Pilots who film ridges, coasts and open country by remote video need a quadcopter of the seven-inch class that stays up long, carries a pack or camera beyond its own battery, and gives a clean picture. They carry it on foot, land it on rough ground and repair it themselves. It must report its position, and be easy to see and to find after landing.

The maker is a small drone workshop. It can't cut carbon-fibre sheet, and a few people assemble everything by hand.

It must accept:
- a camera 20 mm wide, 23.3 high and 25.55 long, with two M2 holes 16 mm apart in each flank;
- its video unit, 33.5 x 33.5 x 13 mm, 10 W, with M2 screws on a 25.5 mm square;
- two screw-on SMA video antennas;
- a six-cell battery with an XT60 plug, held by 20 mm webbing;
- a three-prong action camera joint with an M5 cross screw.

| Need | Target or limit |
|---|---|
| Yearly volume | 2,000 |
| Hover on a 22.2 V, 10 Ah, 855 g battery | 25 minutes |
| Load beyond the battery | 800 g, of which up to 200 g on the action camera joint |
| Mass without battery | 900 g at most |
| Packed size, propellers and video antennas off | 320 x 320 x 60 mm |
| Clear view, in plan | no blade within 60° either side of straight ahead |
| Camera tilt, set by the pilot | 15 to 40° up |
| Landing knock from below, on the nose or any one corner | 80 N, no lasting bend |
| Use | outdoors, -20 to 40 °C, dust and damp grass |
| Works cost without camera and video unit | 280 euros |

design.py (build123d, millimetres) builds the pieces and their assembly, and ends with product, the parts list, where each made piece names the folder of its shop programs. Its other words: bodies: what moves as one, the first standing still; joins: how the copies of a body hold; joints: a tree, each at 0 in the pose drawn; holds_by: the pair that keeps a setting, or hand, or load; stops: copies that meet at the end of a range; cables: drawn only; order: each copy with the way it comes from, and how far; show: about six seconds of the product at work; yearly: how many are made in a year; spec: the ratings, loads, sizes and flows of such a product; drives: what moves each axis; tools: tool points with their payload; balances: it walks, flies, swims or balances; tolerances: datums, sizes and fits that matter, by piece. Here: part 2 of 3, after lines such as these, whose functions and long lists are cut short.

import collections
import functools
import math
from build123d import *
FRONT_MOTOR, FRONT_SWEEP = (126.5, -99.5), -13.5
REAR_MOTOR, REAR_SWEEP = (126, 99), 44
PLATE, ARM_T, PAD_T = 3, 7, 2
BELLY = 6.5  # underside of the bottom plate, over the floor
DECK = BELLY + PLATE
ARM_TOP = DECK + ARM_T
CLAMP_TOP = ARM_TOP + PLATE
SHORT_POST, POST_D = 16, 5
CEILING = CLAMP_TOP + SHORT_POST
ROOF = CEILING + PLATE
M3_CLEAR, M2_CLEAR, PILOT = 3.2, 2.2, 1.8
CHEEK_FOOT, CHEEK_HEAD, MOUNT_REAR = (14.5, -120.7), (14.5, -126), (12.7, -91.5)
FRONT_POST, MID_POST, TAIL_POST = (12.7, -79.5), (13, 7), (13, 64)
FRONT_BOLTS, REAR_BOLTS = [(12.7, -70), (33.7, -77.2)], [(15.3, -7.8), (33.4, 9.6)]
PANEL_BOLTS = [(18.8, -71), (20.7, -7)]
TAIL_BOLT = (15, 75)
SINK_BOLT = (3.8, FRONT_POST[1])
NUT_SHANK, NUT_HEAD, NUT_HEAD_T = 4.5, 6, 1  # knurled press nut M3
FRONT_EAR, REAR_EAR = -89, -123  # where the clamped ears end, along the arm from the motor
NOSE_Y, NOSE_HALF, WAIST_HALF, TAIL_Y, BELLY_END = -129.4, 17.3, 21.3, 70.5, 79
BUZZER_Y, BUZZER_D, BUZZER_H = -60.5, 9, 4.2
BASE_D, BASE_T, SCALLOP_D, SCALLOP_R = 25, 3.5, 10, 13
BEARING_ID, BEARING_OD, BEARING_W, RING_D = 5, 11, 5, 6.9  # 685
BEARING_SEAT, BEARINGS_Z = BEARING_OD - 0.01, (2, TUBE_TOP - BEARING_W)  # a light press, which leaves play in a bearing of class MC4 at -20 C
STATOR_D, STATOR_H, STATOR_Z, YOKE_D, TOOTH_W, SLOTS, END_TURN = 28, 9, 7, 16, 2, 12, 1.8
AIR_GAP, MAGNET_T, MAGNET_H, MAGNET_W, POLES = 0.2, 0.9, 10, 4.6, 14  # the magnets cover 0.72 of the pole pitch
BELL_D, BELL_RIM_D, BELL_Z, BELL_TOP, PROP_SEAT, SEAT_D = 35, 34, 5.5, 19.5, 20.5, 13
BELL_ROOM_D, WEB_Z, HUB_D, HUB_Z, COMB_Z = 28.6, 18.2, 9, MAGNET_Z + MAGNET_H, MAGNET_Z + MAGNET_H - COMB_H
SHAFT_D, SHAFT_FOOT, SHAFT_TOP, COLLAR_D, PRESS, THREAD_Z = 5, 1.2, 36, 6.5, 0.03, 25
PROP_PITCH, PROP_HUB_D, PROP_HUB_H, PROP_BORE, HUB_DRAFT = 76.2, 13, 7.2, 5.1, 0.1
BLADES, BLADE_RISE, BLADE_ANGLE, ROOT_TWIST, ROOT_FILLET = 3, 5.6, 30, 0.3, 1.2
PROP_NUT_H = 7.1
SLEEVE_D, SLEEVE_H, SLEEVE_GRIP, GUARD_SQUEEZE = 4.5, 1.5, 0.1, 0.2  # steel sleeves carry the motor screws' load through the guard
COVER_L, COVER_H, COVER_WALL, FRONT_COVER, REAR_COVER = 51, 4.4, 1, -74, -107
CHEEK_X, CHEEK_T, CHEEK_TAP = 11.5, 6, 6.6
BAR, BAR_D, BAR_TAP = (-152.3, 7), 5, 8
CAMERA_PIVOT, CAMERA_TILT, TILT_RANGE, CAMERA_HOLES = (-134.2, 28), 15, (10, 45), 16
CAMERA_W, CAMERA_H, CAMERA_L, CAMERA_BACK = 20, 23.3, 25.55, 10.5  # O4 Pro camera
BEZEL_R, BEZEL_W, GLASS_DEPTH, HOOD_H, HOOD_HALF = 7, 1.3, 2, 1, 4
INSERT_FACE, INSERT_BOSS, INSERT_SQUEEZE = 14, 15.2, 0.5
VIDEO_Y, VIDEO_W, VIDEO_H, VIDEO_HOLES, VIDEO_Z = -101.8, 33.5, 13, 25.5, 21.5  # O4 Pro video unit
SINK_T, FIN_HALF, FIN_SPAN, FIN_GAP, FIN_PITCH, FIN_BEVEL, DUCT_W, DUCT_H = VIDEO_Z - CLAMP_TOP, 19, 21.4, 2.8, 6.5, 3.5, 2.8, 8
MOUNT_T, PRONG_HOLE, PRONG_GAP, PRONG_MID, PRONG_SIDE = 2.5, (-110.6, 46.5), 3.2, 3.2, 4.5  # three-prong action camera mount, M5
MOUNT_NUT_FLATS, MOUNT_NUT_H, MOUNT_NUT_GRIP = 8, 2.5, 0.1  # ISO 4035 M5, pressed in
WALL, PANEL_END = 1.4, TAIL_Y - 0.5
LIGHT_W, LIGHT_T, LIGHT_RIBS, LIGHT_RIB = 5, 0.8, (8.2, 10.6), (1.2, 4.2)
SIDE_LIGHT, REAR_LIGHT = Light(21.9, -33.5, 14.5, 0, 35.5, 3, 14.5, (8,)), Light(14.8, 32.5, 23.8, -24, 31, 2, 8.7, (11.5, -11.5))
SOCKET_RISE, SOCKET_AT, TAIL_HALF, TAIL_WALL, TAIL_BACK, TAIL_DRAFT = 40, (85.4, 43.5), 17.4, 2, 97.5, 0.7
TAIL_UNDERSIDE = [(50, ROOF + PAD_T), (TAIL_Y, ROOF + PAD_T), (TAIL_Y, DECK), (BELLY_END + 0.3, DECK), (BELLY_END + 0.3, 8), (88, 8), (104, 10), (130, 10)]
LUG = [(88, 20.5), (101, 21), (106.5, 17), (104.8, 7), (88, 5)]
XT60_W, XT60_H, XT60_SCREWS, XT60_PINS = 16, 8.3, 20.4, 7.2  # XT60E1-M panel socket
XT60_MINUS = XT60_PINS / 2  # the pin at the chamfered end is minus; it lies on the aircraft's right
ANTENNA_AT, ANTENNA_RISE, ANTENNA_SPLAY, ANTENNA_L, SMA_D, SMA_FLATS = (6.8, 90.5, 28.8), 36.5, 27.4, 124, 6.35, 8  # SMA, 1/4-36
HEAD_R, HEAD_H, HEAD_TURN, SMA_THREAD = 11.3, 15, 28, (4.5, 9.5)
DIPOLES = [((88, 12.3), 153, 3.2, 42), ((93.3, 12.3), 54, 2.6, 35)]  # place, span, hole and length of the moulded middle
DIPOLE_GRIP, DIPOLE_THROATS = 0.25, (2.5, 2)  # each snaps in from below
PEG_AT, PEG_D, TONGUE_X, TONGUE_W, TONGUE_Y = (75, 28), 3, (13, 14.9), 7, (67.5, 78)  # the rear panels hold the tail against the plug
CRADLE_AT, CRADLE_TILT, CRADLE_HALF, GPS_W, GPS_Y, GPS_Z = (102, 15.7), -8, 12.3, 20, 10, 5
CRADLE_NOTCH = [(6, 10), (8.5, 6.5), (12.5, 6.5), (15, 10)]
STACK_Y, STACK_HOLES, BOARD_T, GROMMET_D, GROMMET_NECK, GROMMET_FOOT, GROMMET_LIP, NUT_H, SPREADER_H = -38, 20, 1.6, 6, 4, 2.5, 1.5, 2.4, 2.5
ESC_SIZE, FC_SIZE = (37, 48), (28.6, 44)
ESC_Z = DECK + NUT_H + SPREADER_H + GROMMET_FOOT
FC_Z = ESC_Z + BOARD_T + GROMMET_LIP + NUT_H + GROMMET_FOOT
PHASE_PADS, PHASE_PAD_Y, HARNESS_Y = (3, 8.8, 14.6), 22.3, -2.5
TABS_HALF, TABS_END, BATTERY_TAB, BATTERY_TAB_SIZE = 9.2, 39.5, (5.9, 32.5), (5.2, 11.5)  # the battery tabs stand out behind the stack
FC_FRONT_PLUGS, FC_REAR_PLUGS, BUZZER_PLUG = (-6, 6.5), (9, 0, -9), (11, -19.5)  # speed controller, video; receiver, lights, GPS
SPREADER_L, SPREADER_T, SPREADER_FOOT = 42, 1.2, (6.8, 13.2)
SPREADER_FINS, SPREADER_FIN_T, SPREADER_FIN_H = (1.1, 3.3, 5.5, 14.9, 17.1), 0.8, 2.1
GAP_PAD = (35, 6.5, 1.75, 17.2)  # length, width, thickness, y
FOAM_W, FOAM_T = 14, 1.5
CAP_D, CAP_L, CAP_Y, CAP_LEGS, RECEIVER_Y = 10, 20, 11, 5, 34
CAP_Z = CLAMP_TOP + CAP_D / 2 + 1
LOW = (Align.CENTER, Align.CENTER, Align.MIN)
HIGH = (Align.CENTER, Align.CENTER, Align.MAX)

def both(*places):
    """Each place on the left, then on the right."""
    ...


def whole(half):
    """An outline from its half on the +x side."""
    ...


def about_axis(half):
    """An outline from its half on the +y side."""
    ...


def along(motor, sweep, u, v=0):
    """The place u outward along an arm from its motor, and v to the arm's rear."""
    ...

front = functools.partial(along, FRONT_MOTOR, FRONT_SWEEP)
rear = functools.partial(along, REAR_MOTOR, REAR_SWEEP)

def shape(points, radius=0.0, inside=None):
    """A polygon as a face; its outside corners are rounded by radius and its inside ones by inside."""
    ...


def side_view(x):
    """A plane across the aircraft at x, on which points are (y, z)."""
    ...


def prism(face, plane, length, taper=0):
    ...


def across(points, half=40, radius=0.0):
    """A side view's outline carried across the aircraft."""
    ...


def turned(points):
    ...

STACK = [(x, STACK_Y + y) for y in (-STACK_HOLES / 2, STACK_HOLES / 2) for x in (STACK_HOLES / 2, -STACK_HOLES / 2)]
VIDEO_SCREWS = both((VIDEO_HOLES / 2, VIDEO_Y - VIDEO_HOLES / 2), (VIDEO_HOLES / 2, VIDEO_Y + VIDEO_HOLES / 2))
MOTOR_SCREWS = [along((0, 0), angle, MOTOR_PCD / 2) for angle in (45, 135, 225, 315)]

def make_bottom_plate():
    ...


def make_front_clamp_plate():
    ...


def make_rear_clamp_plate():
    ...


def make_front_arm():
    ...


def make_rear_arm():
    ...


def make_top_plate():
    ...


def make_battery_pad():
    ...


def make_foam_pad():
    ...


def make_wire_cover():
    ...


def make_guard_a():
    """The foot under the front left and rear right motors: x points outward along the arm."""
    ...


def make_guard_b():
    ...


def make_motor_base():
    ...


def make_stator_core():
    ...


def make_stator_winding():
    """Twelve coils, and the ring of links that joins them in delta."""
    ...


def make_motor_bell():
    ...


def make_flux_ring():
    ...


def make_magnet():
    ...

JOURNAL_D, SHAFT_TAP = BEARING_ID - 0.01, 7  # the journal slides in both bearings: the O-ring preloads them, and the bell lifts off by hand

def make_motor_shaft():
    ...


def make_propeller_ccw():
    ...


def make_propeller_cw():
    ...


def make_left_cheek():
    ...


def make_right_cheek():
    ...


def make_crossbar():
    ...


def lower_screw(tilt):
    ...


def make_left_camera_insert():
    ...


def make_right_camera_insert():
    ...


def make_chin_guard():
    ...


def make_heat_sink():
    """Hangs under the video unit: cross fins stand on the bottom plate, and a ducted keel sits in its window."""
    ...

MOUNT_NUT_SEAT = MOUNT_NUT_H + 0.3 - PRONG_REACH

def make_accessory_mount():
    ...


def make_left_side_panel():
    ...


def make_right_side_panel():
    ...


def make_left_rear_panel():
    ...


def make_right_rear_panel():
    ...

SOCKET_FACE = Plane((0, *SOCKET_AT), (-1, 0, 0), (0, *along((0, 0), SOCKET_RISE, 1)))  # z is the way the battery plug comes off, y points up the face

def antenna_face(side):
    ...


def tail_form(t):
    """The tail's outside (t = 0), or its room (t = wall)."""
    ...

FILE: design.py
def tail_underside():
    return across([*TAIL_UNDERSIDE, (TAIL_UNDERSIDE[-1][0], -40), (0, -40), (0, TAIL_UNDERSIDE[0][1])], 60)


def tail_pockets():
    """The long dipole's two bosses are cored out from below."""
    return [prism(shape([(side * 14.5, -45), (side * 19.5, -45), (side * 19.5, -23.8), (side * 14.5, -23.8)]), SOCKET_FACE.offset(-36), 30, TAIL_DRAFT)
            & across([(BELLY_END, 0), (BELLY_END, 14), (89.6, 14), (89.6, 0)]) for side in (1, -1)]


def tail_drillings():
    """Start, direction, diameter and depth of the holes that are drilled after moulding."""
    holes = [(antenna_face(side).origin, -antenna_face(side).z_dir, 6.5, TAIL_WALL + 0.3) for side in (1, -1)]
    holes.append((Vector(0, TAIL_BACK, 19.5), Vector(0, -1, 0), 6, TAIL_WALL + 0.5))  # passes the satellite receiver's plug
    holes += [(Vector(x, y, DECK), Vector(0, 0, 1), PILOT, 8) for x, y in both(TAIL_BOLT)]
    for side in (1, -1):
        holes += [(Vector(side * length / 2, *at), Vector(-side, 0, 0), d, length / 2 - 11) for at, _, d, length in DIPOLES]
        holes.append((Vector(side * 16.5, *CRADLE_AT), Vector(-side, 0, 0), M2_CLEAR + 0.2, 5))
        holes.append((Vector(side * TAIL_HALF, *PEG_AT), Vector(-side, 0, 0), PEG_D + 0.3, TAIL_WALL + 1))
    return holes


def tail_moulding():
    with BuildPart() as tail:
        add(tail_form(0))
        for side in (1, -1):
            lug = prism(shape([(side * 12, -45), (side * 16.4, -45), (side * 16.4, -15), (side * 12, -15)]), SOCKET_FACE.offset(-24), 26, TAIL_DRAFT)
            add(lug & across(LUG))
            boss = prism(shape([(side * 16, -45), (side * 21.2, -45), (side * 21.2, -22.3), (side * 16, -22.3)]), SOCKET_FACE.offset(-36), 30, TAIL_DRAFT)
            add(boss & across([(BELLY_END + 0.3, 0), (BELLY_END + 0.3, 15.5), (90, 15.5), (91.3, 13), (91.3, 0)]))
        add([tail_form(TAIL_WALL), *tail_pockets()], mode=Mode.SUBTRACT)
        add(tail_underside(), mode=Mode.SUBTRACT)
        with BuildSketch(SOCKET_FACE):
            RectangleRounded(XT60_W + 0.3, XT60_H + 0.3, 1)
            with Locations(*both((XT60_SCREWS / 2, 0))):
                Circle(1.35)
        extrude(amount=-TAIL_WALL - 0.1, mode=Mode.SUBTRACT)
    return tail.part


def make_tail_block():
    with BuildPart() as tail:
        add(tail_moulding())
        for start, way, d, depth in tail_drillings():
            with Locations(Plane(start - way * 0.5, z_dir=way)):
                Cylinder(d / 2, depth + 0.5, align=LOW, mode=Mode.SUBTRACT)
        for (at, _, _, length), throat in zip(DIPOLES, DIPOLE_THROATS):
            with Locations((0, *at)):
                Box(length + 1, throat, at[1], align=HIGH, mode=Mode.SUBTRACT)
    return tail.part


CRADLE_PARTING = GPS_Z - FOAM_T


def cradle_moulding():
    """The satellite receiver's tray; the origin lies on its pivot."""
    plan, z = shape(whole([(CRADLE_HALF, -3.2), (CRADLE_HALF, 23.5)])), CRADLE_PARTING
    with BuildPart() as cradle:
        for height in (6, -8):
            extrude(Pos(0, 0, z) * plan, amount=height, taper=0.7)
        add(across([(-3.3, z), (-2.8, -2), (0, -3.4), (17, -2.3), (23.6, z), (22, 9), (-2.4, 9)]), mode=Mode.INTERSECT)
        with BuildSketch(Plane.XY.offset(GPS_Z - FOAM_T)):
            with Locations((0, GPS_Y)):
                RectangleRounded(GPS_W + 0.4, GPS_W + 0.4, 1)
        extrude(amount=6, taper=-1, mode=Mode.SUBTRACT)
        with BuildSketch(Plane.XY.offset(GPS_Z - FOAM_T - WALL)):  # two skids are left underneath
            add(shape(whole([(6.4, -6), (6.4, 2.5), (8.4, 6), (10.3, 20), (10.3, 26)])))
        extrude(amount=-7, taper=-1, mode=Mode.SUBTRACT)
        with Locations((0, -2, GPS_Z + 0.5)):
            Box(5, 5, 5, align=LOW, mode=Mode.SUBTRACT)  # the lead leaves here
        add(across(CRADLE_NOTCH), mode=Mode.SUBTRACT)
    return cradle.part


def make_gps_cradle():
    with BuildPart() as cradle:
        add(cradle_moulding())
        with Locations(Rot(0, 90, 0)):
            Cylinder(PILOT / 2, 30, mode=Mode.SUBTRACT)
    return cradle.part


# ---------------------------------------------------------------- boards
BOARD_CORNER, LIGHT_CORNER = 2, 1


def board_outline(size, corner, tabs=()):
    """tabs: the left side of what stands out at the rear edge."""
    w, h = size[0] / 2, size[1] / 2
    return shape(whole([(w, -h), (w, h), *tabs]), corner, 1)


ESC_OUTLINE = board_outline(ESC_SIZE, BOARD_CORNER, [(TABS_HALF, ESC_SIZE[1] / 2), (TABS_HALF, TABS_END)])
FC_OUTLINE = board_outline(FC_SIZE, BOARD_CORNER)


def stack_board(outline):
    with BuildPart() as board:
        with BuildSketch():
            add(outline)
            with GridLocations(STACK_HOLES, STACK_HOLES, 2, 2):
                Circle(GROMMET_NECK / 2, mode=Mode.SUBTRACT)
        extrude(amount=BOARD_T)
    return board.part


def make_speed_controller():
    return stack_board(ESC_OUTLINE)


def make_flight_controller():
    return stack_board(FC_OUTLINE)


def spreader_section():
    under = SPREADER_H - SPREADER_T
    ribs = sorted([(*SPREADER_FOOT, 0), *((x - SPREADER_FIN_T / 2, x + SPREADER_FIN_T / 2, under - SPREADER_FIN_H) for x in SPREADER_FINS)])
    return whole([p for a, b, z in ribs for p in ((a, under), (a, z), (b, z), (b, under))][:-1] + [(ribs[-1][1], SPREADER_H)])


def make_heat_spreader():
    """Finned plate in the duct under the speed controller; its two feet stand on the stack's nuts."""
    with BuildPart() as spreader:
        with BuildSketch(side_view(-SPREADER_L / 2)):
            add(shape(spreader_section()))
        extrude(amount=SPREADER_L)
        with GridLocations(STACK_HOLES, STACK_HOLES, 2, 2):
            Cylinder(M3_CLEAR / 2, SPREADER_H, align=LOW, mode=Mode.SUBTRACT)
    return spreader.part


def make_gap_pad():
    with BuildPart() as pad:
        Box(*GAP_PAD[:3], align=LOW)  # the transistors, 1 high, squeeze it by a seventh
    return pad.part


def light_board(light):
    with BuildPart() as board:
        with BuildSketch():
            add(board_outline((light.length, LIGHT_W), LIGHT_CORNER))
        extrude(amount=LIGHT_T)
    return board.part


def make_side_light_board():
    return light_board(SIDE_LIGHT)


def make_rear_light_board():
    return light_board(REAR_LIGHT)


# ---------------------------------------------------------------- bought units
def camera_glass():
    with BuildSketch() as glass:
        RectangleRounded(CAMERA_W - 2 * BEZEL_W, CAMERA_H - 2 * BEZEL_W, BEZEL_R)
    return glass.sketch


def make_camera():
    """The origin lies on the tilt axis, the lens looks along -y."""
    axis, top = -CAMERA_HOLES / 2, CAMERA_L - CAMERA_BACK
    ahead = lambda reach: Plane((0, -reach, axis), (1, 0, 0), (0, -1, 0))
    with BuildPart() as camera:
        with BuildSketch(ahead(8.5)):  # the bezel
            RectangleRounded(CAMERA_W, CAMERA_H, BEZEL_R)
        extrude(amount=top - 8.5)
        chamfer(camera.edges().group_by(Axis.Y)[-1], 2)
        with BuildSketch(ahead(4)):
            Circle(7.8)
        extrude(amount=5)
        with Locations((0, (CAMERA_BACK - 5) / 2, axis)):
            Box(CAMERA_W, CAMERA_BACK + 5, CAMERA_W)
        chamfer(camera.edges().filter_by(Axis.X).group_by(Axis.Y)[-1], 4.5)
        with BuildSketch(Plane.XY.offset(axis)):  # a hood is left above and below the glass
            for side in (1, -1):
                add(shape([(side * HOOD_HALF, -top), (side * (HOOD_HALF + 2), HOOD_H - top), (side * CAMERA_W, HOOD_H - top), (side * CAMERA_W, -top)]))
        extrude(amount=CAMERA_H, both=True, mode=Mode.SUBTRACT)
        with BuildSketch(ahead(top - GLASS_DEPTH)):
            add(camera_glass())
        extrude(amount=GLASS_DEPTH, mode=Mode.SUBTRACT)
        with Locations(*(Location((x, 0, z), (0, 90, 0)) for x in (CAMERA_W / 2, -CAMERA_W / 2) for z in (0, -CAMERA_HOLES))):
            Cylinder(1, 6, mode=Mode.SUBTRACT)
    return camera.part


def make_camera_lens():
    top = CAMERA_L - CAMERA_BACK
    with BuildPart() as lens:
        with BuildSketch(Plane.XZ):
            with BuildLine():
                Polyline((0, top - 0.9), (0, top - GLASS_DEPTH), (CAMERA_H / 2, top - GLASS_DEPTH), (CAMERA_H / 2, top - 1.6))
                RadiusArc((CAMERA_H / 2, top - 1.6), (5.2, top - 0.2), -40)
                Polyline((5.2, top - 0.2), (4.6, top - 0.8), (3.2, top - 0.8), (2.6, top - 1.4))
                RadiusArc((2.6, top - 1.4), (0, top - 0.9), -7)
            make_face()
        revolve(axis=Axis.Z)
        with BuildSketch():
            add(camera_glass())
        extrude(amount=top, mode=Mode.INTERSECT)
    return lens.part


def make_video_unit():
    w = VIDEO_W / 2
    with BuildPart() as unit:
        with BuildSketch():
            add(shape(whole([(w - 1.5, -w), (w - 1.5, 5 - w), (w, 6 - w), (w, w - 6), (w - 1.5, w - 5), (w - 1.5, w)]), 0.7))
            with GridLocations(VIDEO_HOLES, VIDEO_HOLES, 2, 2):
                Circle(1, mode=Mode.SUBTRACT)
        extrude(amount=VIDEO_H)
        with BuildSketch(side_view(w - 1), side_view(-w)):  # card slot and ribs
            with Locations((4, 10)):
                Rectangle(11, 1.2)
            with Locations(*((y, 12.4) for y in range(-8, 10, 2))):
                Rectangle(0.9, 1.6)
            with Locations(*((y, 5) for y in range(-8, 3, 2))):
                Rectangle(0.9, 5)
        extrude(amount=1, mode=Mode.SUBTRACT)
    return unit.part


def make_battery_socket():
    """XT60E1-M; its mouth is flush with z = 0."""
    with BuildPart() as socket:
        with BuildSketch():
            RectangleRounded(XT60_W, XT60_H, 1)
        extrude(amount=-12)
        with BuildSketch(Plane.XY.offset(-TAIL_WALL)):
            SlotOverall(26, XT60_H - 1)
            with Locations(*both((XT60_SCREWS / 2, 0))):
                Circle(1.25, mode=Mode.SUBTRACT)
        extrude(amount=-4)
        with BuildSketch():
            add(shape(about_axis([(-7, 3.2), (5.2, 3.2), (7, 1.4)])))
        extrude(amount=-7.5, mode=Mode.SUBTRACT)
        with Locations(*both((XT60_MINUS, 0, -1))):
            Cylinder(1.75, 14, align=HIGH)
    return socket.part


def make_sma_socket():
    with BuildPart() as socket:
        with BuildSketch(Plane.XY.offset(-TAIL_WALL)):
            RegularPolygon(SMA_FLATS / 2, 6, major_radius=False, rotation=30)
        extrude(amount=-1.8)
        with Locations((0, 0, -TAIL_WALL)):
            Cylinder(SMA_D / 2, TAIL_WALL + SMA_THREAD[1], align=LOW)
            Cylinder(1.6, 6, align=HIGH)
    return socket.part


def hexagon_nut(bore, flats, height):
    with BuildPart() as nut:
        with BuildSketch():
            RegularPolygon(flats / 2, 6, major_radius=False)
        extrude(amount=height)
        r, c = flats / 2, flats * 0.06
        add(turned([(bore / 2, 0), (r - 0.05, 0), (r * 1.2, c), (r * 1.2, height - c), (r - 0.05, height), (bore / 2, height)]), mode=Mode.INTERSECT)
    return nut.part


def make_video_antenna():
    with BuildPart() as antenna:
        with BuildSketch(Plane.XY.offset(SMA_THREAD[0])):
            RegularPolygon(SMA_FLATS / 2, 6, major_radius=False)
        extrude(amount=8)
        add(turned([(0, 12), (3.3, 12), (3.3, 13.5), (2.8, 14), (2.8, 24), (2.3, 25), (2.3, 32), (1.65, 32.5), (1.65, ANTENNA_L), (0, ANTENNA_L)]))
        with Locations((0, 0, SMA_THREAD[0])):
            Cylinder(SMA_D / 2, SMA_THREAD[1] - SMA_THREAD[0], align=LOW, mode=Mode.SUBTRACT)
        with BuildPart(mode=Mode.PRIVATE) as head:  # twelve rhombic faces, the upper point cut off
            with Locations((0, 0, HEAD_H / 2 - 0.1)):
                Box(2 * HEAD_H, 2 * HEAD_H, 2 * HEAD_H, align=HIGH)
            for plane, high in ((Plane.XY, HEAD_R), (Plane.YZ, HEAD_H), (Plane.XZ, HEAD_H)):
                add(prism(shape([(HEAD_R, 0), (0, high), (-HEAD_R, 0), (0, -high)]), plane.offset(-HEAD_H), 2 * HEAD_H), mode=Mode.INTERSECT)
        with Locations((0, 0, ANTENNA_L)):
            add(head.part)
    return antenna.part


def dipole(_, span, d, length):
    with BuildPart() as aerial:
        Cylinder(0.65, span)
        Cylinder((d + DIPOLE_GRIP) / 2, length)
    return aerial.part


def make_gps_receiver():
    with BuildPart() as gps:
        with BuildSketch():
            RectangleRounded(GPS_W, GPS_W, 1)
        extrude(amount=3.5)
        with BuildSketch(Plane.XY.offset(3.5)):
            RectangleRounded(15, 15, 1.5)  # ceramic patch
        extrude(amount=4)
    return gps.part


def make_control_receiver():
    with BuildPart() as receiver:
        Box(17, 22, 4, align=LOW)
        fillet(receiver.edges(), 0.8)
    return receiver.part


def make_capacitor():
    with BuildPart() as can:
        Cylinder(CAP_D / 2, CAP_L)
        fillet(can.edges().filter_by(GeomType.CIRCLE), 0.6)
    return can.part


def make_buzzer():
    with BuildPart() as buzzer:
        Cylinder(BUZZER_D / 2, BUZZER_H, align=LOW)
        Cylinder(0.8, 1.5, align=LOW, mode=Mode.SUBTRACT)
    return buzzer.part


# ---------------------------------------------------------------- standard parts
def sleeve(bore, d, height, align=LOW):
    with BuildPart() as part:
        Cylinder(d / 2, height, align=align)
        Cylinder(bore / 2, height, align=align, mode=Mode.SUBTRACT)
    return part.part


def bearing_ring(bore, d, seat):
    with BuildPart() as ring:
        add(sleeve(bore, d, BEARING_W))
        chamfer([edge for edge in ring.edges().filter_by(GeomType.CIRCLE) if abs(2 * edge.radius - seat) < 0.01], 0.2)
    return ring.part


def screw(d, length, head, key, depth):
    """head: its outline from the shank to the axis."""
    with BuildPart() as part:
        add(turned([(0, -length), (d * 0.38, -length), (d / 2, d * 0.12 - length), *head]))
        with BuildSketch(Plane.XY.offset(head[-1][1])):
            RegularPolygon(key / 2, 6, major_radius=False)
        extrude(amount=-depth, mode=Mode.SUBTRACT)
    return part.part


@functools.cache
def button_screw(length, d=3):
    r, h, key = {3: (2.85, 1.65, 2), 2.5: (2.35, 1.4, 1.5)}[d]  # ISO 7380
    return screw(d, length, [(d / 2, 0), (r, 0), (r, 0.15 * h), (0.9 * r, 0.42 * h), (0.7 * r, 0.74 * h), (0.43 * r, h), (0, h)], key, 0.62 * h)


def cap_screw(length):
    return screw(2, length, [(1, 0), (1.9, 0), (1.9, 1.8), (1.75, 2), (0, 2)], 1.5, 1.1)  # ISO 4762 M2


def countersunk_screw(length):
    return screw(3, length, [(1.5, -1.86), (3.36, 0), (0, 0)], 2, 1.1)  # ISO 10642 M3


def tapping_screw(length):
    with BuildPart() as part:
        add(turned([(0, -length), (0.2, -length), (1.1, 1.76 - length), (1.1, 0), (2.1, 0), (2.1, 1.06), (1.4, 1.83), (0, 1.83)]))
        with Locations((0, 0, 1.83)):
            for turn in (0, 90):
                Box(2, 0.5, 2, rotation=(0, 0, turn), mode=Mode.SUBTRACT)
    return part.part


def make_press_nut():
    return turned([(1.5, 0), (NUT_HEAD / 2, 0), (NUT_HEAD / 2, -NUT_HEAD_T), (NUT_SHANK / 2, -NUT_HEAD_T), (NUT_SHANK / 2, -PLATE), (1.5, -PLATE)])


def make_propeller_nut():
    with BuildPart() as nut:
        with Locations((0, 0, 0.6)):
            add(hexagon_nut(SHAFT_D, 8, 4.6))
        add(turned([(SHAFT_D / 2, 0), (5.9, 0), (5.9, 1), (3.8, 1.8), (3.8, 6.3), (3.2, PROP_NUT_H), (SHAFT_D / 2, PROP_NUT_H)]))
    return nut.part


def make_grommet():
    top = BOARD_T + GROMMET_LIP
    return turned([(1.5, -GROMMET_FOOT), (GROMMET_D / 2, -GROMMET_FOOT), (GROMMET_D / 2, 0), (GROMMET_NECK / 2, 0), (GROMMET_NECK / 2, BOARD_T), (GROMMET_D / 2, BOARD_T), (GROMMET_D / 2, top), (1.5, top)])


def make_o_ring():
    with BuildPart() as ring:
        Torus(3, 0.5)
    return ring.part


# ---------------------------------------------------------------- places
def up(place, z):
    return Location((*place, z))


def down(place, z):
    return Location((*place, z), (180, 0, 0))


def outward(x, y, z):
    """z points away from the aircraft's middle plane."""
    return Location((x, y, z), (0, math.copysign(90, x), 0))


ROTORS = ["front left", "front right", "rear left", "rear right"]
MOTOR_PLACES = both(FRONT_MOTOR, REAR_MOTOR)
HEADINGS = [FRONT_SWEEP, 180 - FRONT_SWEEP, REAR_SWEEP, 180 - REAR_SWEEP]
MOTORS = [Location((*place, ARM_TOP), heading) for place, heading in zip(MOTOR_PLACES, HEADINGS)]
PROPS = [Location((*place, ARM_TOP + PROP_SEAT), angle) for place, angle in zip(MOTOR_PLACES, (BLADE_ANGLE, 180 - BLADE_ANGLE, -BLADE_ANGLE, 180 + BLADE_ANGLE))]
ARM_SEATS = [m * (Rot(180, 0, 0) if k % 2 else Pos(0, 0, -ARM_T)) for k, m in enumerate(MOTORS)]
CAMERA = Location((0, *CAMERA_PIVOT), (-CAMERA_TILT, 0, 0))
CRADLE = Location((0, *CRADLE_AT), (CRADLE_TILT, 0, 0))
ANTENNAS = [antenna_face(side).location for side in (1, -1)]
LIGHTS = [Plane((side * (light.x - LIGHT_T), light.y, light.z), (0, *along((0, 0), light.slope, -side)), (side, 0, 0)).location for light in (SIDE_LIGHT, REAR_LIGHT) for side in (1, -1)]
HERE = Location()

if __name__ == "__main__":
    front_arm, rear_arm, guard_a, guard_b, cover, foam = make_front_arm(), make_rear_arm(), make_guard_a(), make_guard_b(), make_wire_cover(), make_foam_pad()
    base, core, winding, bell, shaft = make_motor_base(), make_stator_core(), make_stator_winding(), make_motor_bell(), make_motor_shaft()
    flux_ring, magnet, o_ring, prop_nut, ccw, cw = make_flux_ring(), make_magnet(), make_o_ring(), make_propeller_nut(), make_propeller_ccw(), make_propeller_cw()
    outer_ring, inner_ring = bearing_ring(RING_D + 0.1, BEARING_OD, BEARING_OD), bearing_ring(BEARING_ID, RING_D, BEARING_ID)
    press_nut, washer, nut, grommet, gap_pad = make_press_nut(), sleeve(3.2, 7, 0.5), hexagon_nut(3, 5.5, NUT_H), make_grommet(), make_gap_pad()
    short_post, long_post, insert = sleeve(3, POST_D, SHORT_POST), sleeve(3, POST_D, CEILING - DECK), sleeve(3, 4, 4, HIGH)
    side_light, rear_light = make_side_light_board(), make_rear_light_board()
    sma, sma_nut, antenna = make_sma_socket(), hexagon_nut(SMA_D, SMA_FLATS, 2), make_video_antenna()
    small_screw, tapping, sunk, guard_sleeve = cap_screw(6), tapping_screw(9.5), countersunk_screw(8), sleeve(M3_CLEAR, SLEEVE_D, SLEEVE_H, HIGH)
    assembly = Compound(children=[
        up((0, 0), BELLY) * make_bottom_plate(),  # Bottom plate-1
        *[place * front_arm for place in ARM_SEATS[:2]],  # Front arm
        *[place * rear_arm for place in ARM_SEATS[2:]],  # Rear arm
        up((0, 0), ARM_TOP) * make_front_clamp_plate(),  # Front clamp plate-1
        up((0, 0), ARM_TOP) * make_rear_clamp_plate(),  # Rear clamp plate-1
        *[up(p, CLAMP_TOP + NUT_HEAD_T) * press_nut for p in both(*FRONT_BOLTS, *REAR_BOLTS)],  # Press nut
        *[down(p, CEILING) * press_nut for p in both(MOUNT_REAR)],  # Press nut
        *[down(p, ARM_TOP - NUT_HEAD_T) * press_nut for p in both(SINK_BOLT)],  # Press nut
        *[down(p, BELLY) * button_screw(14) for p in both(*FRONT_BOLTS, *REAR_BOLTS)],  # Arm screw, thread lock
        *[up(p, CLAMP_TOP) * short_post for p in both(FRONT_POST, MID_POST)],  # Short standoff
        *[up(p, DECK) * long_post for p in both(TAIL_POST)],  # Long standoff
        *[down(p, BELLY) * button_screw(20) for p in both(FRONT_POST, MID_POST)],  # Standoff screw, thread lock
        *[down(p, BELLY) * button_screw(8) for p in both(TAIL_POST, CHEEK_FOOT)],  # Plate screw, thread lock
        *[up(p, ROOF) * button_screw(8) for p in both(MID_POST, TAIL_POST, *PANEL_BOLTS)],  # Plate screw, thread lock
        *[up(p, ROOF) * sunk for p in both(FRONT_POST)],  # Countersunk screw, thread lock
        up((0, 0), CEILING) * make_top_plate(),  # Top plate-1
        up((0, 0), ROOF) * make_battery_pad(),  # Battery pad-1
        *[MOTORS[k] * Pos(0, 0, -ARM_TOP) * guard_a for k in (0, 3)],  # Guard A
        *[MOTORS[k] * Pos(0, 0, -ARM_TOP) * guard_b for k in (1, 2)],  # Guard B

        *[m * Pos(u, 0, 0) * cover for m, u in zip(MOTORS, (FRONT_COVER, FRONT_COVER, REAR_COVER, REAR_COVER))],  # Wire cover
        *[m * up(p, -ARM_T) * guard_sleeve for m in MOTORS for p in MOTOR_SCREWS],  # Guard sleeve
        *[m * down(p, -ARM_T - SLEEVE_H) * button_screw(12) for m in MOTORS for p in MOTOR_SCREWS],  # Motor screw, thread lock
        *[m * base for m in MOTORS],  # Motor base
        *[m * core for m in MOTORS],  # Motor stator
        *[m * winding for m in MOTORS],  # Motor winding
        *[m * Pos(0, 0, z) * outer_ring for m in MOTORS for z in BEARINGS_Z],  # Bearing outer ring
        *[m * Pos(0, 0, z) * inner_ring for m in MOTORS for z in BEARINGS_Z],  # Bearing inner ring
        *[m * bell for m in MOTORS],  # Motor bell
        *[m * shaft for m in MOTORS],  # Motor shaft
        *[m * flux_ring for m in MOTORS],  # Rotor flux ring
        *[m * Rot(0, 0, 360 * k / POLES) * magnet for m in MOTORS for k in range(POLES)],  # Rotor magnet
        *[m * Pos(0, 0, (SHAFT_FOOT + BEARINGS_Z[0]) / 2) * o_ring for m in MOTORS],  # Shaft O ring
        *[m * Pos(0, 0, SHAFT_FOOT - 0.5) * washer for m in MOTORS],  # Washer
        *[m * down((0, 0), SHAFT_FOOT - 0.5) * button_screw(6) for m in MOTORS],  # Short screw, thread lock
        *[PROPS[k] * ccw for k in (0, 3)],  # Propeller CCW
        *[PROPS[k] * cw for k in (1, 2)],  # Propeller CW
        *[p * Pos(0, 0, PROP_HUB_H) * prop_nut for p in PROPS],  # Propeller lock nut
        HERE * make_left_cheek(),  # Left cheek-1
        HERE * make_right_cheek(),  # Right cheek-1
        Location((0, *BAR), (0, 90, 0)) * make_crossbar(),  # Crossbar-1
        *[outward(*p) * button_screw(12) for p in both((CHEEK_X + CHEEK_T, *BAR))],  # Crossbar screw, thread lock
        HERE * make_chin_guard(),  # Chin guard-1
        HERE * make_left_camera_insert(),  # Left camera insert-1
        HERE * make_right_camera_insert(),  # Right camera insert-1
        CAMERA * make_camera(),  # Camera-1
        CAMERA * Location((0, 0, -CAMERA_HOLES / 2), (90, 0, 0)) * make_camera_lens(),  # Camera lens-1
        *[outward(*p) * small_screw for p in both(*((INSERT_FACE - INSERT_SQUEEZE, *at) for at in (CAMERA_PIVOT, lower_screw(CAMERA_TILT))))],  # Small screw, thread lock
        HERE * make_heat_sink(),  # Heat sink-1
        up((0, VIDEO_Y), VIDEO_Z) * make_video_unit(),  # Video unit-1
        *[down(p, VIDEO_Z - SINK_T) * small_screw for p in VIDEO_SCREWS],  # Small screw, thread lock
        HERE * make_accessory_mount(),  # Accessory mount-1
        *[up(p, ROOF + MOUNT_T) * washer for p in both(CHEEK_HEAD, MOUNT_REAR)],  # Washer
        *[up(p, ROOF + MOUNT_T + 0.5) * button_screw(10) for p in both(CHEEK_HEAD)],  # Mount screw, thread lock
        *[up(p, ROOF + MOUNT_T + 0.5) * button_screw(6) for p in both(MOUNT_REAR)],  # Short screw, thread lock
        *[up(p, VIDEO_Z) * button_screw(6) for p in both(SINK_BOLT)],  # Short screw, thread lock
        side_view(MOUNT_NUT_SEAT - MOUNT_NUT_H).location * Pos(*PRONG_HOLE) * hexagon_nut(5, MOUNT_NUT_FLATS, MOUNT_NUT_H),  # Mount nut-1
        HERE * make_left_side_panel(),  # Left side panel-1
        HERE * make_right_side_panel(),  # Right side panel-1
        *[up(p, CEILING) * insert for p in both(*PANEL_BOLTS)],  # Threaded insert
        HERE * make_left_rear_panel(),  # Left rear panel-1
        HERE * make_right_rear_panel(),  # Right rear panel-1
        *[place * side_light for place in LIGHTS[:2]],  # Side light board
        *[place * rear_light for place in LIGHTS[2:]],  # Rear light board
        HERE * make_tail_block(),  # Tail block-1
        *[down(p, BELLY) * tapping for p in both(TAIL_BOLT)],  # Tapping screw
        SOCKET_FACE.location * make_battery_socket(),  # Battery socket-1
        *[SOCKET_FACE.location * Pos(*p) * button_screw(6, 2.5) for p in both((XT60_SCREWS / 2, 0))],  # Socket screw, thread lock
        *[place * sma for place in ANTENNAS],  # Antenna socket
        *[place * sma_nut for place in ANTENNAS],  # Antenna socket nut
        *[place * Rot(0, 0, side * HEAD_TURN) * antenna for place, side in zip(ANTENNAS, (1, -1))],  # Video antenna
        Location((0, *DIPOLES[0][0]), (0, 90, 0)) * dipole(*DIPOLES[0]),  # Long dipole antenna-1
        Location((0, *DIPOLES[1][0]), (0, 90, 0)) * dipole(*DIPOLES[1]),  # Short dipole antenna-1
        CRADLE * make_gps_cradle(),  # GPS cradle-1
        *[outward(*p) * tapping for p in both((16.2, *CRADLE_AT))],  # Tapping screw
        CRADLE * Pos(0, GPS_Y, GPS_Z) * make_gps_receiver(),  # GPS receiver-1
        *[place * foam for place in (CRADLE * Pos(0, GPS_Y, GPS_Z - FOAM_T), up((0, RECEIVER_Y), DECK), up((0, CAP_Y), CLAMP_TOP), up((0, VIDEO_Y), VIDEO_Z + VIDEO_H))],  # Foam pad
        up((0, RECEIVER_Y), DECK + FOAM_T) * make_control_receiver(),  # Control receiver-1
        Location((0, CAP_Y, CAP_Z), (90, 0, 0)) * make_capacitor(),  # Capacitor-1
        up((0, BUZZER_Y), BELLY) * make_buzzer(),  # Buzzer-1
        *[down(p, BELLY) * button_screw(25) for p in STACK],  # Stack screw, thread lock
        *[up(p, z) * nut for z in (DECK, FC_Z - GROMMET_FOOT - NUT_H, FC_Z + BOARD_T + GROMMET_LIP) for p in STACK],  # Stack nut
        Location((0, STACK_Y, DECK + NUT_H), 90) * make_heat_spreader(),  # Heat spreader-1
        *[up((0, STACK_Y + end * GAP_PAD[3]), ESC_Z - GROMMET_FOOT) * gap_pad for end in (-1, 1)],  # Thermal pad
        *[up(p, z) * grommet for z in (ESC_Z, FC_Z) for p in STACK],  # Stack grommet
        up((0, STACK_Y), ESC_Z) * make_speed_controller(),  # Speed controller-1
        up((0, STACK_Y), FC_Z) * make_flight_controller(),  # Flight controller-1
    ])

# ---------------------------------------------------------------- product
CARBON, BLACK, GREEN, ANODISED, STEEL = "#26262a plastic", "#1c1c1e plastic", "#62e000 plastic", "black anodised", "stainless steel"


def made(folder, material, finish, **more):
    return {"folder": folder, "material": material, "finish": finish, **more}


def unit(name, material, finish, grams, **more):
    return {"bought": name, "material": material, "finish": finish, "grams": grams, **more}


def thread(d, pitch, start, end, male=False):
    return {"male": male, "d": d, "pitch": pitch, "from": list(start), "to": list(end)}


def m3(z0, z1, place=(0, 0)):
    return thread(3, 0.5, (*place, z0), (*place, z1))


STATOR_NAME = "wound stator for brushless outrunner motor 2809, 12 slots, 1250 KV, 25.2 V 46 A"
CAMERA_NAME = "DJI O4 Pro camera, 1/1.3 inch sensor, 155 degree lens"
PIECES = {
    "Bottom plate": made("bottom_plate", "phenolic laminate", CARBON),
    "Front clamp plate": made("front_clamp_plate", "phenolic laminate", CARBON),
    "Rear clamp plate": made("rear_clamp_plate", "phenolic laminate", CARBON),
    "Top plate": made("top_plate", "phenolic laminate", CARBON),
    "Front arm": made("front_arm", "aluminium 7075-T6", ANODISED),
    "Rear arm": made("rear_arm", "aluminium 7075-T6", ANODISED),
    "Battery pad": made("battery_pad", "rubber CR", "#3a3a3c rubber"),
    "Foam pad": made("foam_pad", "foam", "black foam"),
    "Wire cover": made("wire_cover", "PC", "#9a9a9e plastic"),
    "Guard A": made("guard_a", "TPU", GREEN),
    "Guard B": made("guard_b", "TPU", GREEN),
    "Motor base": made("motor_base", "aluminium 7075-T6", ANODISED, threads=[m3(0, BASE_T, p) for p in MOTOR_SCREWS]),
    "Motor bell": made("motor_bell", "aluminium 7075-T6", ANODISED),
    "Motor shaft": made("motor_shaft", "stainless steel 420", STEEL, threads=[m3(SHAFT_FOOT, SHAFT_FOOT + SHAFT_TAP), thread(5, 0.8, (0, 0, THREAD_Z), (0, 0, SHAFT_TOP), True)]),
    "Rotor flux ring": made("flux_ring", "mild steel S235", "zinc steel"),
    "Propeller CCW": made("propeller_ccw", "PC", "#5c5c60 plastic"),
    "Propeller CW": made("propeller_cw", "PC", "#5c5c60 plastic"),
    "Left cheek": made("left_cheek", "aluminium 7075-T6", ANODISED),
    "Right cheek": made("right_cheek", "aluminium 7075-T6", ANODISED),
    "Crossbar": made("crossbar", "aluminium 6061-T6", ANODISED),
    "Chin guard": made("chin_guard", "TPU", BLACK),
    "Left camera insert": made("left_camera_insert", "silicone", "black rubber"),
    "Right camera insert": made("right_camera_insert", "silicone", "black rubber"),
    "Heat sink": made("heat_sink", "aluminium 6061-T6", ANODISED),
    "Heat spreader": made("heat_spreader", "aluminium 6063-T6", ANODISED),
    "Accessory mount": made("accessory_mount", "PA6-GF30", BLACK),
    "Left side panel": made("left_side_panel", "PA6-GF30", BLACK),
    "Right side panel": made("right_side_panel", "PA6-GF30", BLACK),
    "Left rear panel": made("left_rear_panel", "PA6-GF30", BLACK),
    "Right rear panel": made("right_rear_panel", "PA6-GF30", BLACK),
    "Tail block": made("tail_block", "PA6-GF30", BLACK),
    "GPS cradle": made("gps_cradle", "PA6-GF30", "#4a4a4e plastic"),
    "Speed controller": made("speed_controller", "FR4", "black"),
    "Flight controller": made("flight_controller", "FR4", "black"),
    "Side light board": made("side_light_board", "FR4", "white"),
    "Rear light board": made("rear_light_board", "FR4", "white"),
    "Motor stator": unit(STATOR_NAME, "silicon steel", "dark grey steel", 16),
    "Motor winding": unit(STATOR_NAME, "copper", "copper", 14),
    "Rotor magnet": unit(f"arc magnet N52H, {MAGNET_H} x {MAGNET_W} x {MAGNET_T}", "neodymium", "nickel", 0.31),
    "Bearing outer ring": {"bought": "BEARING 685"},
    "Bearing inner ring": {"bought": "BEARING 685"},
    "Shaft O ring": {"bought": "ORING 5x1"},
    "Propeller lock nut": unit("flanged nylon-insert lock nut M5, DIN 6926", "steel", "blackened steel", 2, threads=[thread(5, 0.8, (0, 0, 0), (0, 0, PROP_NUT_H))]),
    "Camera": unit(CAMERA_NAME, "aluminium", "#2c2c2e paint", 15, threads=[thread(2, 0.4, (x, 0, z), (x * 0.7, 0, z)) for x in (CAMERA_W / 2, -CAMERA_W / 2) for z in (0, -CAMERA_HOLES)]),
    "Camera lens": unit(CAMERA_NAME, "glass", "#141a30 plastic", 1.4),
    "Video unit": unit("DJI O4 Pro video transmitter, 7.4 to 26.4 V, 10 W", "aluminium", "#2c2c2e paint", 15.6, threads=[thread(2, 0.4, (x, y - VIDEO_Y, 0), (x, y - VIDEO_Y, 6)) for x, y in VIDEO_SCREWS]),
    "Battery socket": unit("XT60E1-M panel connector, male, 60 A", "nylon and brass", "#d8a820 plastic", 6, threads=[thread(2.5, 0.45, (x, 0, -TAIL_WALL), (x, 0, -TAIL_WALL - 4)) for x, _ in both((XT60_SCREWS / 2, 0))]),
    "Antenna socket": unit("SMA bulkhead jack on a U.FL lead", "brass", "brass", 3, threads=[thread(SMA_D, 0.706, (0, 0, -1), (0, 0, SMA_THREAD[1]), True)]),
    "Antenna socket nut": unit("SMA panel nut 1/4-36", "brass", "brass", 0.4, threads=[thread(SMA_D, 0.706, (0, 0, 0), (0, 0, 2))]),
    "Video antenna": unit("5.8 GHz LHCP antenna, SMA, 130 mm", "plastic and brass", BLACK, 9, threads=[thread(SMA_D, 0.706, *((0, 0, z) for z in SMA_THREAD))]),
    # the dipoles are copper wire in a soft moulding
    "Long dipole antenna": unit("868 MHz T dipole antenna, U.FL", "TPE", BLACK, 2),
    "Short dipole antenna": unit("2.4 GHz T dipole antenna, U.FL", "TPE", BLACK, 1),
    "GPS receiver": unit("M10 GNSS module with patch antenna, 5 V 30 mA", "ceramic and FR4", "#303032 plastic", 7),
    "Control receiver": unit("ExpressLRS dual-band receiver module, 5 V 150 mA", "FR4 in shrink sleeve", BLACK, 3),
    "Capacitor": unit("polymer capacitor 1000 uF 35 V, 10 x 20", "aluminium", "aluminium", 3),
    "Buzzer": unit("active buzzer 5 V 30 mA, 9 x 4.2, on a lead with a JST SUR plug", "plastic", BLACK, 0.7),
    "Press nut": unit("knurled press nut M3 for laminate, flange 6 x 1", "stainless steel", STEEL, 0.3, threads=[m3(0, -PLATE)]),
    "Short standoff": unit("aluminium round spacer M3 x 16, threaded, outside 5", "aluminium", ANODISED, 0.6, threads=[m3(0, SHORT_POST)]),
    "Long standoff": unit("aluminium round spacer M3 x 26, threaded, outside 5", "aluminium", ANODISED, 1, threads=[m3(0, CEILING - DECK)]),
    "Thermal pad": unit("self-adhesive thermal pad 35 x 6.5 x 1.75, 6 W/mK", "silicone", "grey rubber", 0.8),
    "Stack grommet": unit("silicone damping grommet M3, for a 4 mm hole", "silicone", "black rubber", 0.1),
    "Guard sleeve": unit("plain spacer sleeve 3.2 x 4.5 x 1.5", "stainless steel", STEEL, 0.1),
    "Stack nut": {"bought": "ISO4032 M3"},
    "Mount nut": {"bought": "ISO4035 M5", "finish": STEEL},
    "Threaded insert": {"bought": "INSERT M3x4"},
    "Washer": {"bought": "ISO7089 M3", "finish": STEEL},
    "Tapping screw": {"bought": "TAPPING 2.2x9.5", "finish": STEEL},
    "Small screw, thread lock": {"bought": "ISO4762 M2x6", "finish": "blackened steel"},
    "Socket screw, thread lock": {"bought": "ISO7380 M2.5x6", "finish": STEEL},
    "Countersunk screw, thread lock": {"bought": "ISO10642 M3x8", "finish": STEEL},
    **{f"{name} screw, thread lock": {"bought": f"ISO7380 M3x{length}", "finish": STEEL}
       for name, length in (("Short", 6), ("Plate", 8), ("Mount", 10), ("Motor", 12), ("Crossbar", 12), ("Arm", 14), ("Standoff", 20), ("Stack", 25))},
}


def copies(name, *numbers):
    name += ", thread lock" * (f"{name}, thread lock" in PIECES)
    return [f"{name}-{n}" for n in numbers]


def one(name, number=1):
    return copies(name, number)[0]


def of_motor(name, k, each=1):
    return copies(name, *range(k * each + 1, (k + 1) * each + 1))


def put(what, way=None, travel=30, **more):
    return {"put": [what] if isinstance(what, str) else what, **({"from": list(way), "travel": travel} if way else {}), **more}


def group(name, *steps):
    return {"group": name, "steps": list(steps)}


UP, DOWN, LEFT, RIGHT, AFT = (0, 0, 1), (0, 0, -1), (1, 0, 0), (-1, 0, 0), (0, 1, 0)
SIDES = [(1, "Left", LEFT), (2, "Right", RIGHT)]
PROPELLERS = ["Propeller CCW-1", "Propeller CW-1", "Propeller CW-2", "Propeller CCW-2"]
GUARDS = ["Guard A-1", "Guard B-1", "Guard B-2", "Guard A-2"]
ARMS = copies("Front arm", 1, 2) + copies("Rear arm", 1, 2)
LIT_PANELS = ["Left side panel-1", "Right side panel-1", "Left rear panel-1", "Right rear panel-1"]


def rotor_body(k):
    single = ("Motor bell", "Motor shaft", "Rotor flux ring", "Shaft O ring", "Washer", "Short screw", "Propeller lock nut")
    return [*(one(name, k + 1) for name in single), *of_motor("Rotor magnet", k, POLES), *of_motor("Bearing inner ring", k, 2), PROPELLERS[k]]


def motor_joins(k):
    base, bell, ring = (one(name, k + 1) for name in ("Motor base", "Motor bell", "Rotor flux ring"))
    return [[one("Motor stator", k + 1), base, "glue"], [one("Motor shaft", k + 1), bell, "press"], [ring, bell, "glue"],
            [one("Wire cover", k + 1), ARMS[k], "glue"],  # taped, and peeled off to change a motor
            *([magnet, ring, "glue"] for magnet in of_motor("Rotor magnet", k, POLES)), *([outer, base, "press"] for outer in of_motor("Bearing outer ring", k, 2)),
            *([bush, GUARDS[k], "press"] for bush in of_motor("Guard sleeve", k, 4))]


def motor_steps(k):
    """The finished bell is balanced to G6.3 with dabs of putty under its spokes, which are not drawn"""
    n, name = k + 1, ROTORS[k]
    lower, upper = zip(of_motor("Bearing outer ring", k, 2), of_motor("Bearing inner ring", k, 2))
    return [group(f"{name} bell", put(one("Motor bell", n)), put(one("Motor shaft", n), DOWN, 40), put(one("Rotor flux ring", n), DOWN), put(of_motor("Rotor magnet", k, POLES), DOWN)),
            group(f"{name} motor", put(one("Motor base", n)), put(list(lower), DOWN), put(list(upper), UP), put([one("Motor stator", n), one("Motor winding", n)], UP),
                  put(f"@{name} bell", UP), put(one("Shaft O ring", n), DOWN), put(one("Washer", n), DOWN), put(one("Short screw", n), DOWN)),
            group(f"{name} guard", put(GUARDS[k]), put(of_motor("Guard sleeve", k, 4), UP)),
            put(f"@{name} guard", DOWN), put(f"@{name} motor", UP), put(of_motor("Motor screw", k, 4), DOWN)]


ORDER = [
    put("Bottom plate-1"),
    put(ARMS, UP),
    group("front clamp", put("Front clamp plate-1"), put(copies("Press nut", 1, 2, 3, 4), UP), put(copies("Press nut", 11, 12), DOWN)),
    group("rear clamp", put("Rear clamp plate-1"), put(copies("Press nut", 5, 6, 7, 8), UP)),
    put("@front clamp", UP), put("@rear clamp", UP),
    put(copies("Arm screw", *range(1, 9)), DOWN),
    put(copies("Standoff screw", 1, 2, 3, 4) + copies("Plate screw", 1, 2) + copies("Stack screw", 1, 2, 3, 4), DOWN),
    put(copies("Short standoff", 1, 2, 3, 4) + copies("Long standoff", 1, 2) + copies("Stack nut", 1, 2, 3, 4), UP),
    put(["Heat spreader-1"] + copies("Foam pad", 2, 3), UP),
    put(copies("Thermal pad", 1, 2), UP),
    put("Buzzer-1", DOWN),
    *(step for k in range(4) for step in motor_steps(k)),
    group("speed controller", put("Speed controller-1"), put(copies("Stack grommet", 1, 2, 3, 4), UP, 10)),
    put("@speed controller", UP),
    put(copies("Stack nut", 5, 6, 7, 8) + copies("Wire cover", 1, 2, 3, 4) + ["Capacitor-1", "Control receiver-1"], UP),
    group("flight controller", put("Flight controller-1"), put(copies("Stack grommet", 5, 6, 7, 8), UP, 10)),
    put("@flight controller", UP),
    put(copies("Stack nut", 9, 10, 11, 12), UP),
    group("video", put("Video unit-1"), put("Heat sink-1", DOWN), put(copies("Small screw", 5, 6, 7, 8), DOWN), put("Foam pad-4", UP)),
    put("@video", UP),
    put(copies("Short screw", 7, 8), UP),
    group("chin", put("Crossbar-1"), put("Chin guard-1", LEFT)),
    group("nose", put(["Camera-1", "Camera lens-1"]),
          *(step for n, side, way in SIDES for step in (put(f"{side} camera insert-1", way), put(copies("Small screw", n, n + 2), way), put(f"{side} cheek-1", way))),
          put("@chin", DOWN), *(put(one("Crossbar screw", n), way) for n, _, way in SIDES)),
    put("@nose", (0, -1, 0), 50),
    put(copies("Plate screw", 3, 4), DOWN),
    *(step for n, side, _ in SIDES for step in (
        group(f"{side} side", put(f"{side} side panel-1"), put(copies("Threaded insert", n, n + 2), UP), put(one("Side light board", n), SIDES[2 - n][2])), put(f"@{side} side", UP),
        group(f"{side} rear", put(f"{side} rear panel-1"), put(one("Rear light board", n), SIDES[2 - n][2])))),
    group("satellite", put("GPS cradle-1"), put("Foam pad-1", Plane(CRADLE).z_dir), put("GPS receiver-1", Plane(CRADLE).z_dir)),
    group("tail", put("Tail block-1"), put("Battery socket-1", -SOCKET_FACE.z_dir), put(copies("Socket screw", 1, 2), SOCKET_FACE.z_dir),
          *(step for n, side in ((1, 1), (2, -1)) for step in (put(one("Antenna socket", n), -antenna_face(side).z_dir, 35), put(one("Antenna socket nut", n), antenna_face(side).z_dir))),
          put(["Long dipole antenna-1", "Short dipole antenna-1"], DOWN),
          put("@satellite", AFT), *(put(one("Tapping screw", n + 2), way) for n, _, way in SIDES),
          *(put(f"@{side} rear", path=[[-3 * way[0], 0, 0], [0, -20, 0]]) for _, side, way in SIDES)),
    put("@tail", UP, 45),
    put(copies("Tapping screw", 1, 2), DOWN),
    group("top", put("Top plate-1"), put(copies("Press nut", 9, 10), DOWN), put("Battery pad-1", UP)),
    put("@top", turn={"at": [0, PANEL_END, ROOF + PAD_T], "axis": [-1, 0, 0], "angle": 1.5}, path=[[0, -5, 0], [0, 0, 30]]),  # its end goes under the tail's lip
    put(copies("Countersunk screw", 1, 2) + copies("Plate screw", *range(5, 13)), UP),
    group("mount", put("Accessory mount-1"), put("Mount nut-1", RIGHT)),
    put("@mount", UP),
    put(copies("Washer", 5, 6, 7, 8), UP),
    put(copies("Mount screw", 1, 2) + copies("Short screw", 5, 6), UP),
    *(put(one("Video antenna", n), antenna_face(side).z_dir) for n, side in ((1, 1), (2, -1))),
    put(PROPELLERS, UP),
    put(copies("Propeller lock nut", 1, 2, 3, 4), UP),
]


def cable(d, colour, *points, side=1, starts="frame"):
    """A lead through points, in a smooth curve; side -1 gives its mirror image."""
    p = [Vector(side * x, y, z) for x, y, z in points]
    legs = [(b - a).normalized() for a, b in zip(p, p[1:])]
    ways = [legs[0], *((a + b).normalized() for a, b in zip(legs, legs[1:])), legs[-1]]
    return {"d": d, "finish": f"{colour} rubber", "through": [[starts if k == 0 else "frame", list(q), list(w)] for k, (q, w) in enumerate(zip(p, ways))]}


ESC_TOP, FC_PLUG, PHASE_D = ESC_Z + BOARD_T, FC_Z + BOARD_T + 1.5, 2.2
FC_FRONT, FC_REAR = STACK_Y - FC_SIZE[1] / 2 + 1, STACK_Y + FC_SIZE[1] / 2 - 1


def phase_wire(side, end, k):
    """From a corner of the speed controller over the clamp plate's ear, under the cover and into the motor's base."""
    arm_at, ear, cover = (front, FRONT_EAR, FRONT_COVER) if end < 0 else (rear, REAR_EAR, REAR_COVER)
    v, x, y = end * (1 - k) * (PHASE_D + 0.05), PHASE_PADS[k], STACK_Y + end * PHASE_PAD_Y
    high, low = CLAMP_TOP + NUT_HEAD_T + PHASE_D / 2 + 0.15, ARM_TOP + PHASE_D / 2 + 0.05
    turn = (x + 3, y + 4.5, high) if end > 0 and k == 2 else (*arm_at(ear - 19 - 3 * (end > 0), v + 2 * (end < 0)), high)
    bend = [(x + 1.5, y + end * 2.5, high - 0.4), turn]
    run = [(ear - 8, high), (ear, high - 0.1), (cover - 2, low + 0.1), (cover + 3, low), (cover + COVER_L - 3, low), (-20, low), (-17, low), (-12, low + 1.5), (-9.8, ARM_TOP + STATOR_Z - END_TURN)]
    return cable(PHASE_D, "black", (x, y, ESC_TOP), *bend, *((*arm_at(u, v), z) for u, z in run), side=side)


def on(place, *point):
    return tuple((place * Pos(*point)).position)


def row(n, x, y, z, pitch=1):
    """The contacts of a plug, or a row of pads."""
    return [(x + pitch * (k - (n - 1) / 2), y, z) for k in range(n)]


def light_plug(k, socket):
    """Pins 1 to 3 (5 V, ground, data) of the plug in a light board's inlet (0) or outlet (1)."""
    return [on(LIGHTS[k], (SIDE_LIGHT, REAR_LIGHT)[k // 2].sockets[socket] + pin * SMALL_PITCH, -LIGHT_W / 2, -SMALL_RISE) for pin in (1, 0, -1)]


def lead(colours, starts, ends, step, *points, d=0.7):
    """Thin wires side by side, a step apart."""
    middle = (len(colours) - 1) / 2
    return [cable(d, colour, starts[k], *(Vector(p) + Vector(step) * (d + 0.1) * (k - middle) for p in points), ends[k]) for k, colour in enumerate(colours)]


def light_leads(k, side):
    """One side's chain: from the flight controller to the rear board, and from there to the side board. Every end is a plug, and each lead has a loop to spare."""
    source = row(6, FC_REAR_PLUGS[1], FC_REAR, FC_Z + BOARD_T + SMALL_RISE, SMALL_PITCH)[::-1][3 * k:]
    inlet, outlet, end = light_plug(k + 2, 0), light_plug(k + 2, 1), light_plug(k, 0)
    over = lambda plug, rise, inboard=0, aft=0: Vector(plug[1]) + (-side * inboard, aft, rise)
    down_the_side = [(side * x, y, z) for x, y, z in ((9.6, 11, 31), (9.6, 4, 31), (14, -3, 28), (18.3, -10, 24.5), (18.6, -16, 21), (19, -20, 19.7))]
    return [*lead(LIGHT_WIRES, source, inlet, UP, (side * 2, -12, FC_PLUG + 1), (side * 6, -4, 29.5), (side * 7.5, 12, 29), over(inlet, 2.5, 3), over(inlet, 1.5), d=SMALL_WIRE),
            *lead(LIGHT_WIRES, outlet, end, UP, over(outlet, 1.5), over(outlet, 2, 2), *down_the_side, over(end, 2.4, 1, 3), over(end, 1.8, 0.4), d=SMALL_WIRE)]


SERIAL, LIGHT_WIRES, SMALL_WIRE, SMALL_PITCH, SMALL_RISE = ("red", "black", "white", "yellow"), ("red", "black", "green"), 0.4, 0.8, 0.9  # JST SUR
TAB_Y, BATTERY_WIRE = STACK_Y + BATTERY_TAB[1], 4

# Rails. Battery, 22.2 V (25.2 full): XT60 socket, two 12 AWG leads, the speed controller's tabs, on which the capacitor stands by its own legs.
#   Hover takes 24 A and a climb with the full load 50 A; the socket bears 60 A lasting and 180 A for seconds, the board 62 A lasting, which is 25 A in every motor, at 0.62 throttle.
#   Each motor: its own three-phase bridge on the speed controller, three 18 AWG wires, 25 A lasting and 46 A at the peak. No brake or encoder; the bridge senses the idle phase.
#   Battery to the flight controller, with four throttle lines and the current signal: the eight-wire harness.
#   12 V 2 A, from the flight controller: video unit (five wires), which feeds the camera (coaxial bundle) and both video antennas (coaxial leads).
#   5 V 2.5 A, from the flight controller: control receiver and GPS receiver (four wires each), buzzer (two), and on each side a chain of two light boards (three).
#   The lights' plug is a JST SUR and the video unit's a JST SH, so that no 5 V lead fits the 12 V socket.
#   3.3 V 0.6 A: processor, gyro, barometer and log memory, on the flight controller.
#   There is no stop button, and no fuse that could blow in flight: a radio switch disarms the motors, and pulling the battery plug isolates it.
#   The spark suppressor at the inlet is a surge diode and the capacitor
CABLES = [
    *(phase_wire(side, end, k) for end in (-1, 1) for side in (1, -1) for k in range(3)),
    # plus is on the left, at the speed controller and at the socket's square end
    *(cable(BATTERY_WIRE, colour, (BATTERY_TAB[0], TAB_Y - 3.5, ESC_TOP + 1), (6.6, TAB_Y + 1.5, ESC_TOP + 2.1), (7.5, 3, 22.6), (7.6, 12, 23), (7.2, 23, 22.6), (4.2, 38, 22), (3.6, 58, 23), (3.6, 67, 28.1),
            on(SOCKET_FACE.location, -XT60_MINUS, 0, -15), side=side) for side, colour in ((1, "red"), (-1, "black"))),
    *(cable(1, colour, (CAP_LEGS / 2, CAP_Y - CAP_L / 2, CAP_Z), (2.9, -1, CAP_Z - 1.5), (3.8, -1.5, ESC_TOP), side=side) for side, colour in ((1, "red"), (-1, "black"))),
    *lead(("red", "black", "yellow", "black", *["white"] * 4), row(8, 0, STACK_Y + HARNESS_Y - 2, ESC_TOP + 1.5), row(8, FC_FRONT_PLUGS[0], FC_FRONT, FC_PLUG), LEFT,
          (0, -48, 20.2), (0, -55, 21.2), (-1, -61, 22.8), (-4, -66, 25.3), (-6, -63, FC_PLUG)),
    *lead((*SERIAL, "brown"), row(6, FC_FRONT_PLUGS[1], FC_FRONT, FC_PLUG), row(6, 4, VIDEO_Y + VIDEO_W / 2, 27), LEFT, (6, -66, FC_PLUG), (3.5, -77, 27.5)),
    cable(1.5, "black", on(CAMERA, 0, CAMERA_BACK, -4), (3.5, -122.7, 22.5), (7.5, -122, 27), (3.5, -122, 32), (-2.5, -121.8, 31), (-4, VIDEO_Y - VIDEO_W / 2, 27), starts="camera"),
    *(cable(1.1, "grey", (7.5, VIDEO_Y + VIDEO_W / 2, 32), (7, -76, 32), (4, -60, 31.4), (3, -20, 31.4), (4, 12, 32), (7.5, 36, 28), (7.5, 55, 19), (3, 72, 17.5), (2, 81, 21), on(ANTENNAS[0], 0, 0, -8), side=side) for side in (1, -1)),
    *lead(SERIAL, row(4, FC_REAR_PLUGS[0], FC_REAR, FC_PLUG)[::-1], row(4, 5.5, RECEIVER_Y - 10, DECK + FOAM_T + 4)[::-1], RIGHT, (8, -8, FC_PLUG), (7.5, 6, 27.5), (10.5, 14, 26.3), (11.8, 17.5, 21.5), (10, 20.5, 17.5)),
    *lead(SERIAL, row(4, FC_REAR_PLUGS[2], FC_REAR, FC_PLUG)[::-1], row(4, *on(CRADLE, 0, 0, GPS_Z + 2))[::-1], RIGHT,
          (-8, -8, FC_PLUG), (-7.5, 8, 27.5), (-9, 30, 24), (-8, 52, 15.5), (-4, 72, 13.5), (0, 84, 17), (0, 93, 19.5), (0, 97.5, 20.8)),
    *(cable(1.1, "grey", (x, RECEIVER_Y + 11, 13), (x, 60, 12.3), (x, 78, 12.3), *bow, (0, at[0] - d / 2, at[1])) for x, bow, (at, _, d, _) in zip((1, 6.5), ([], [(5, 84, 14.5), (2, 89, 15)]), DIPOLES)),
    *lead(SERIAL[:2], [(BUZZER_PLUG[0] + pin * SMALL_PITCH / 2, STACK_Y + BUZZER_PLUG[1] - 1.3, FC_Z - SMALL_RISE) for pin in (1, -1)], row(2, 0, BUZZER_Y - 2, BELLY + BUZZER_H)[::-1], LEFT,
          (10.5, -62, 24), (6, -64, 23.4), (2.4, -63.2, 21.5), (1, -62.8, 17), d=SMALL_WIRE),
    *light_leads(0, 1), *light_leads(1, -1),
]
JOURNAL, HUB_BORE = [JOURNAL_D / 2, 0, STATOR_Z], [SHAFT_D / 2, 0, WEB_Z]
SEATS = [[BEARING_SEAT / 2, 0, z + BEARING_W / 2] for z in BEARINGS_Z]
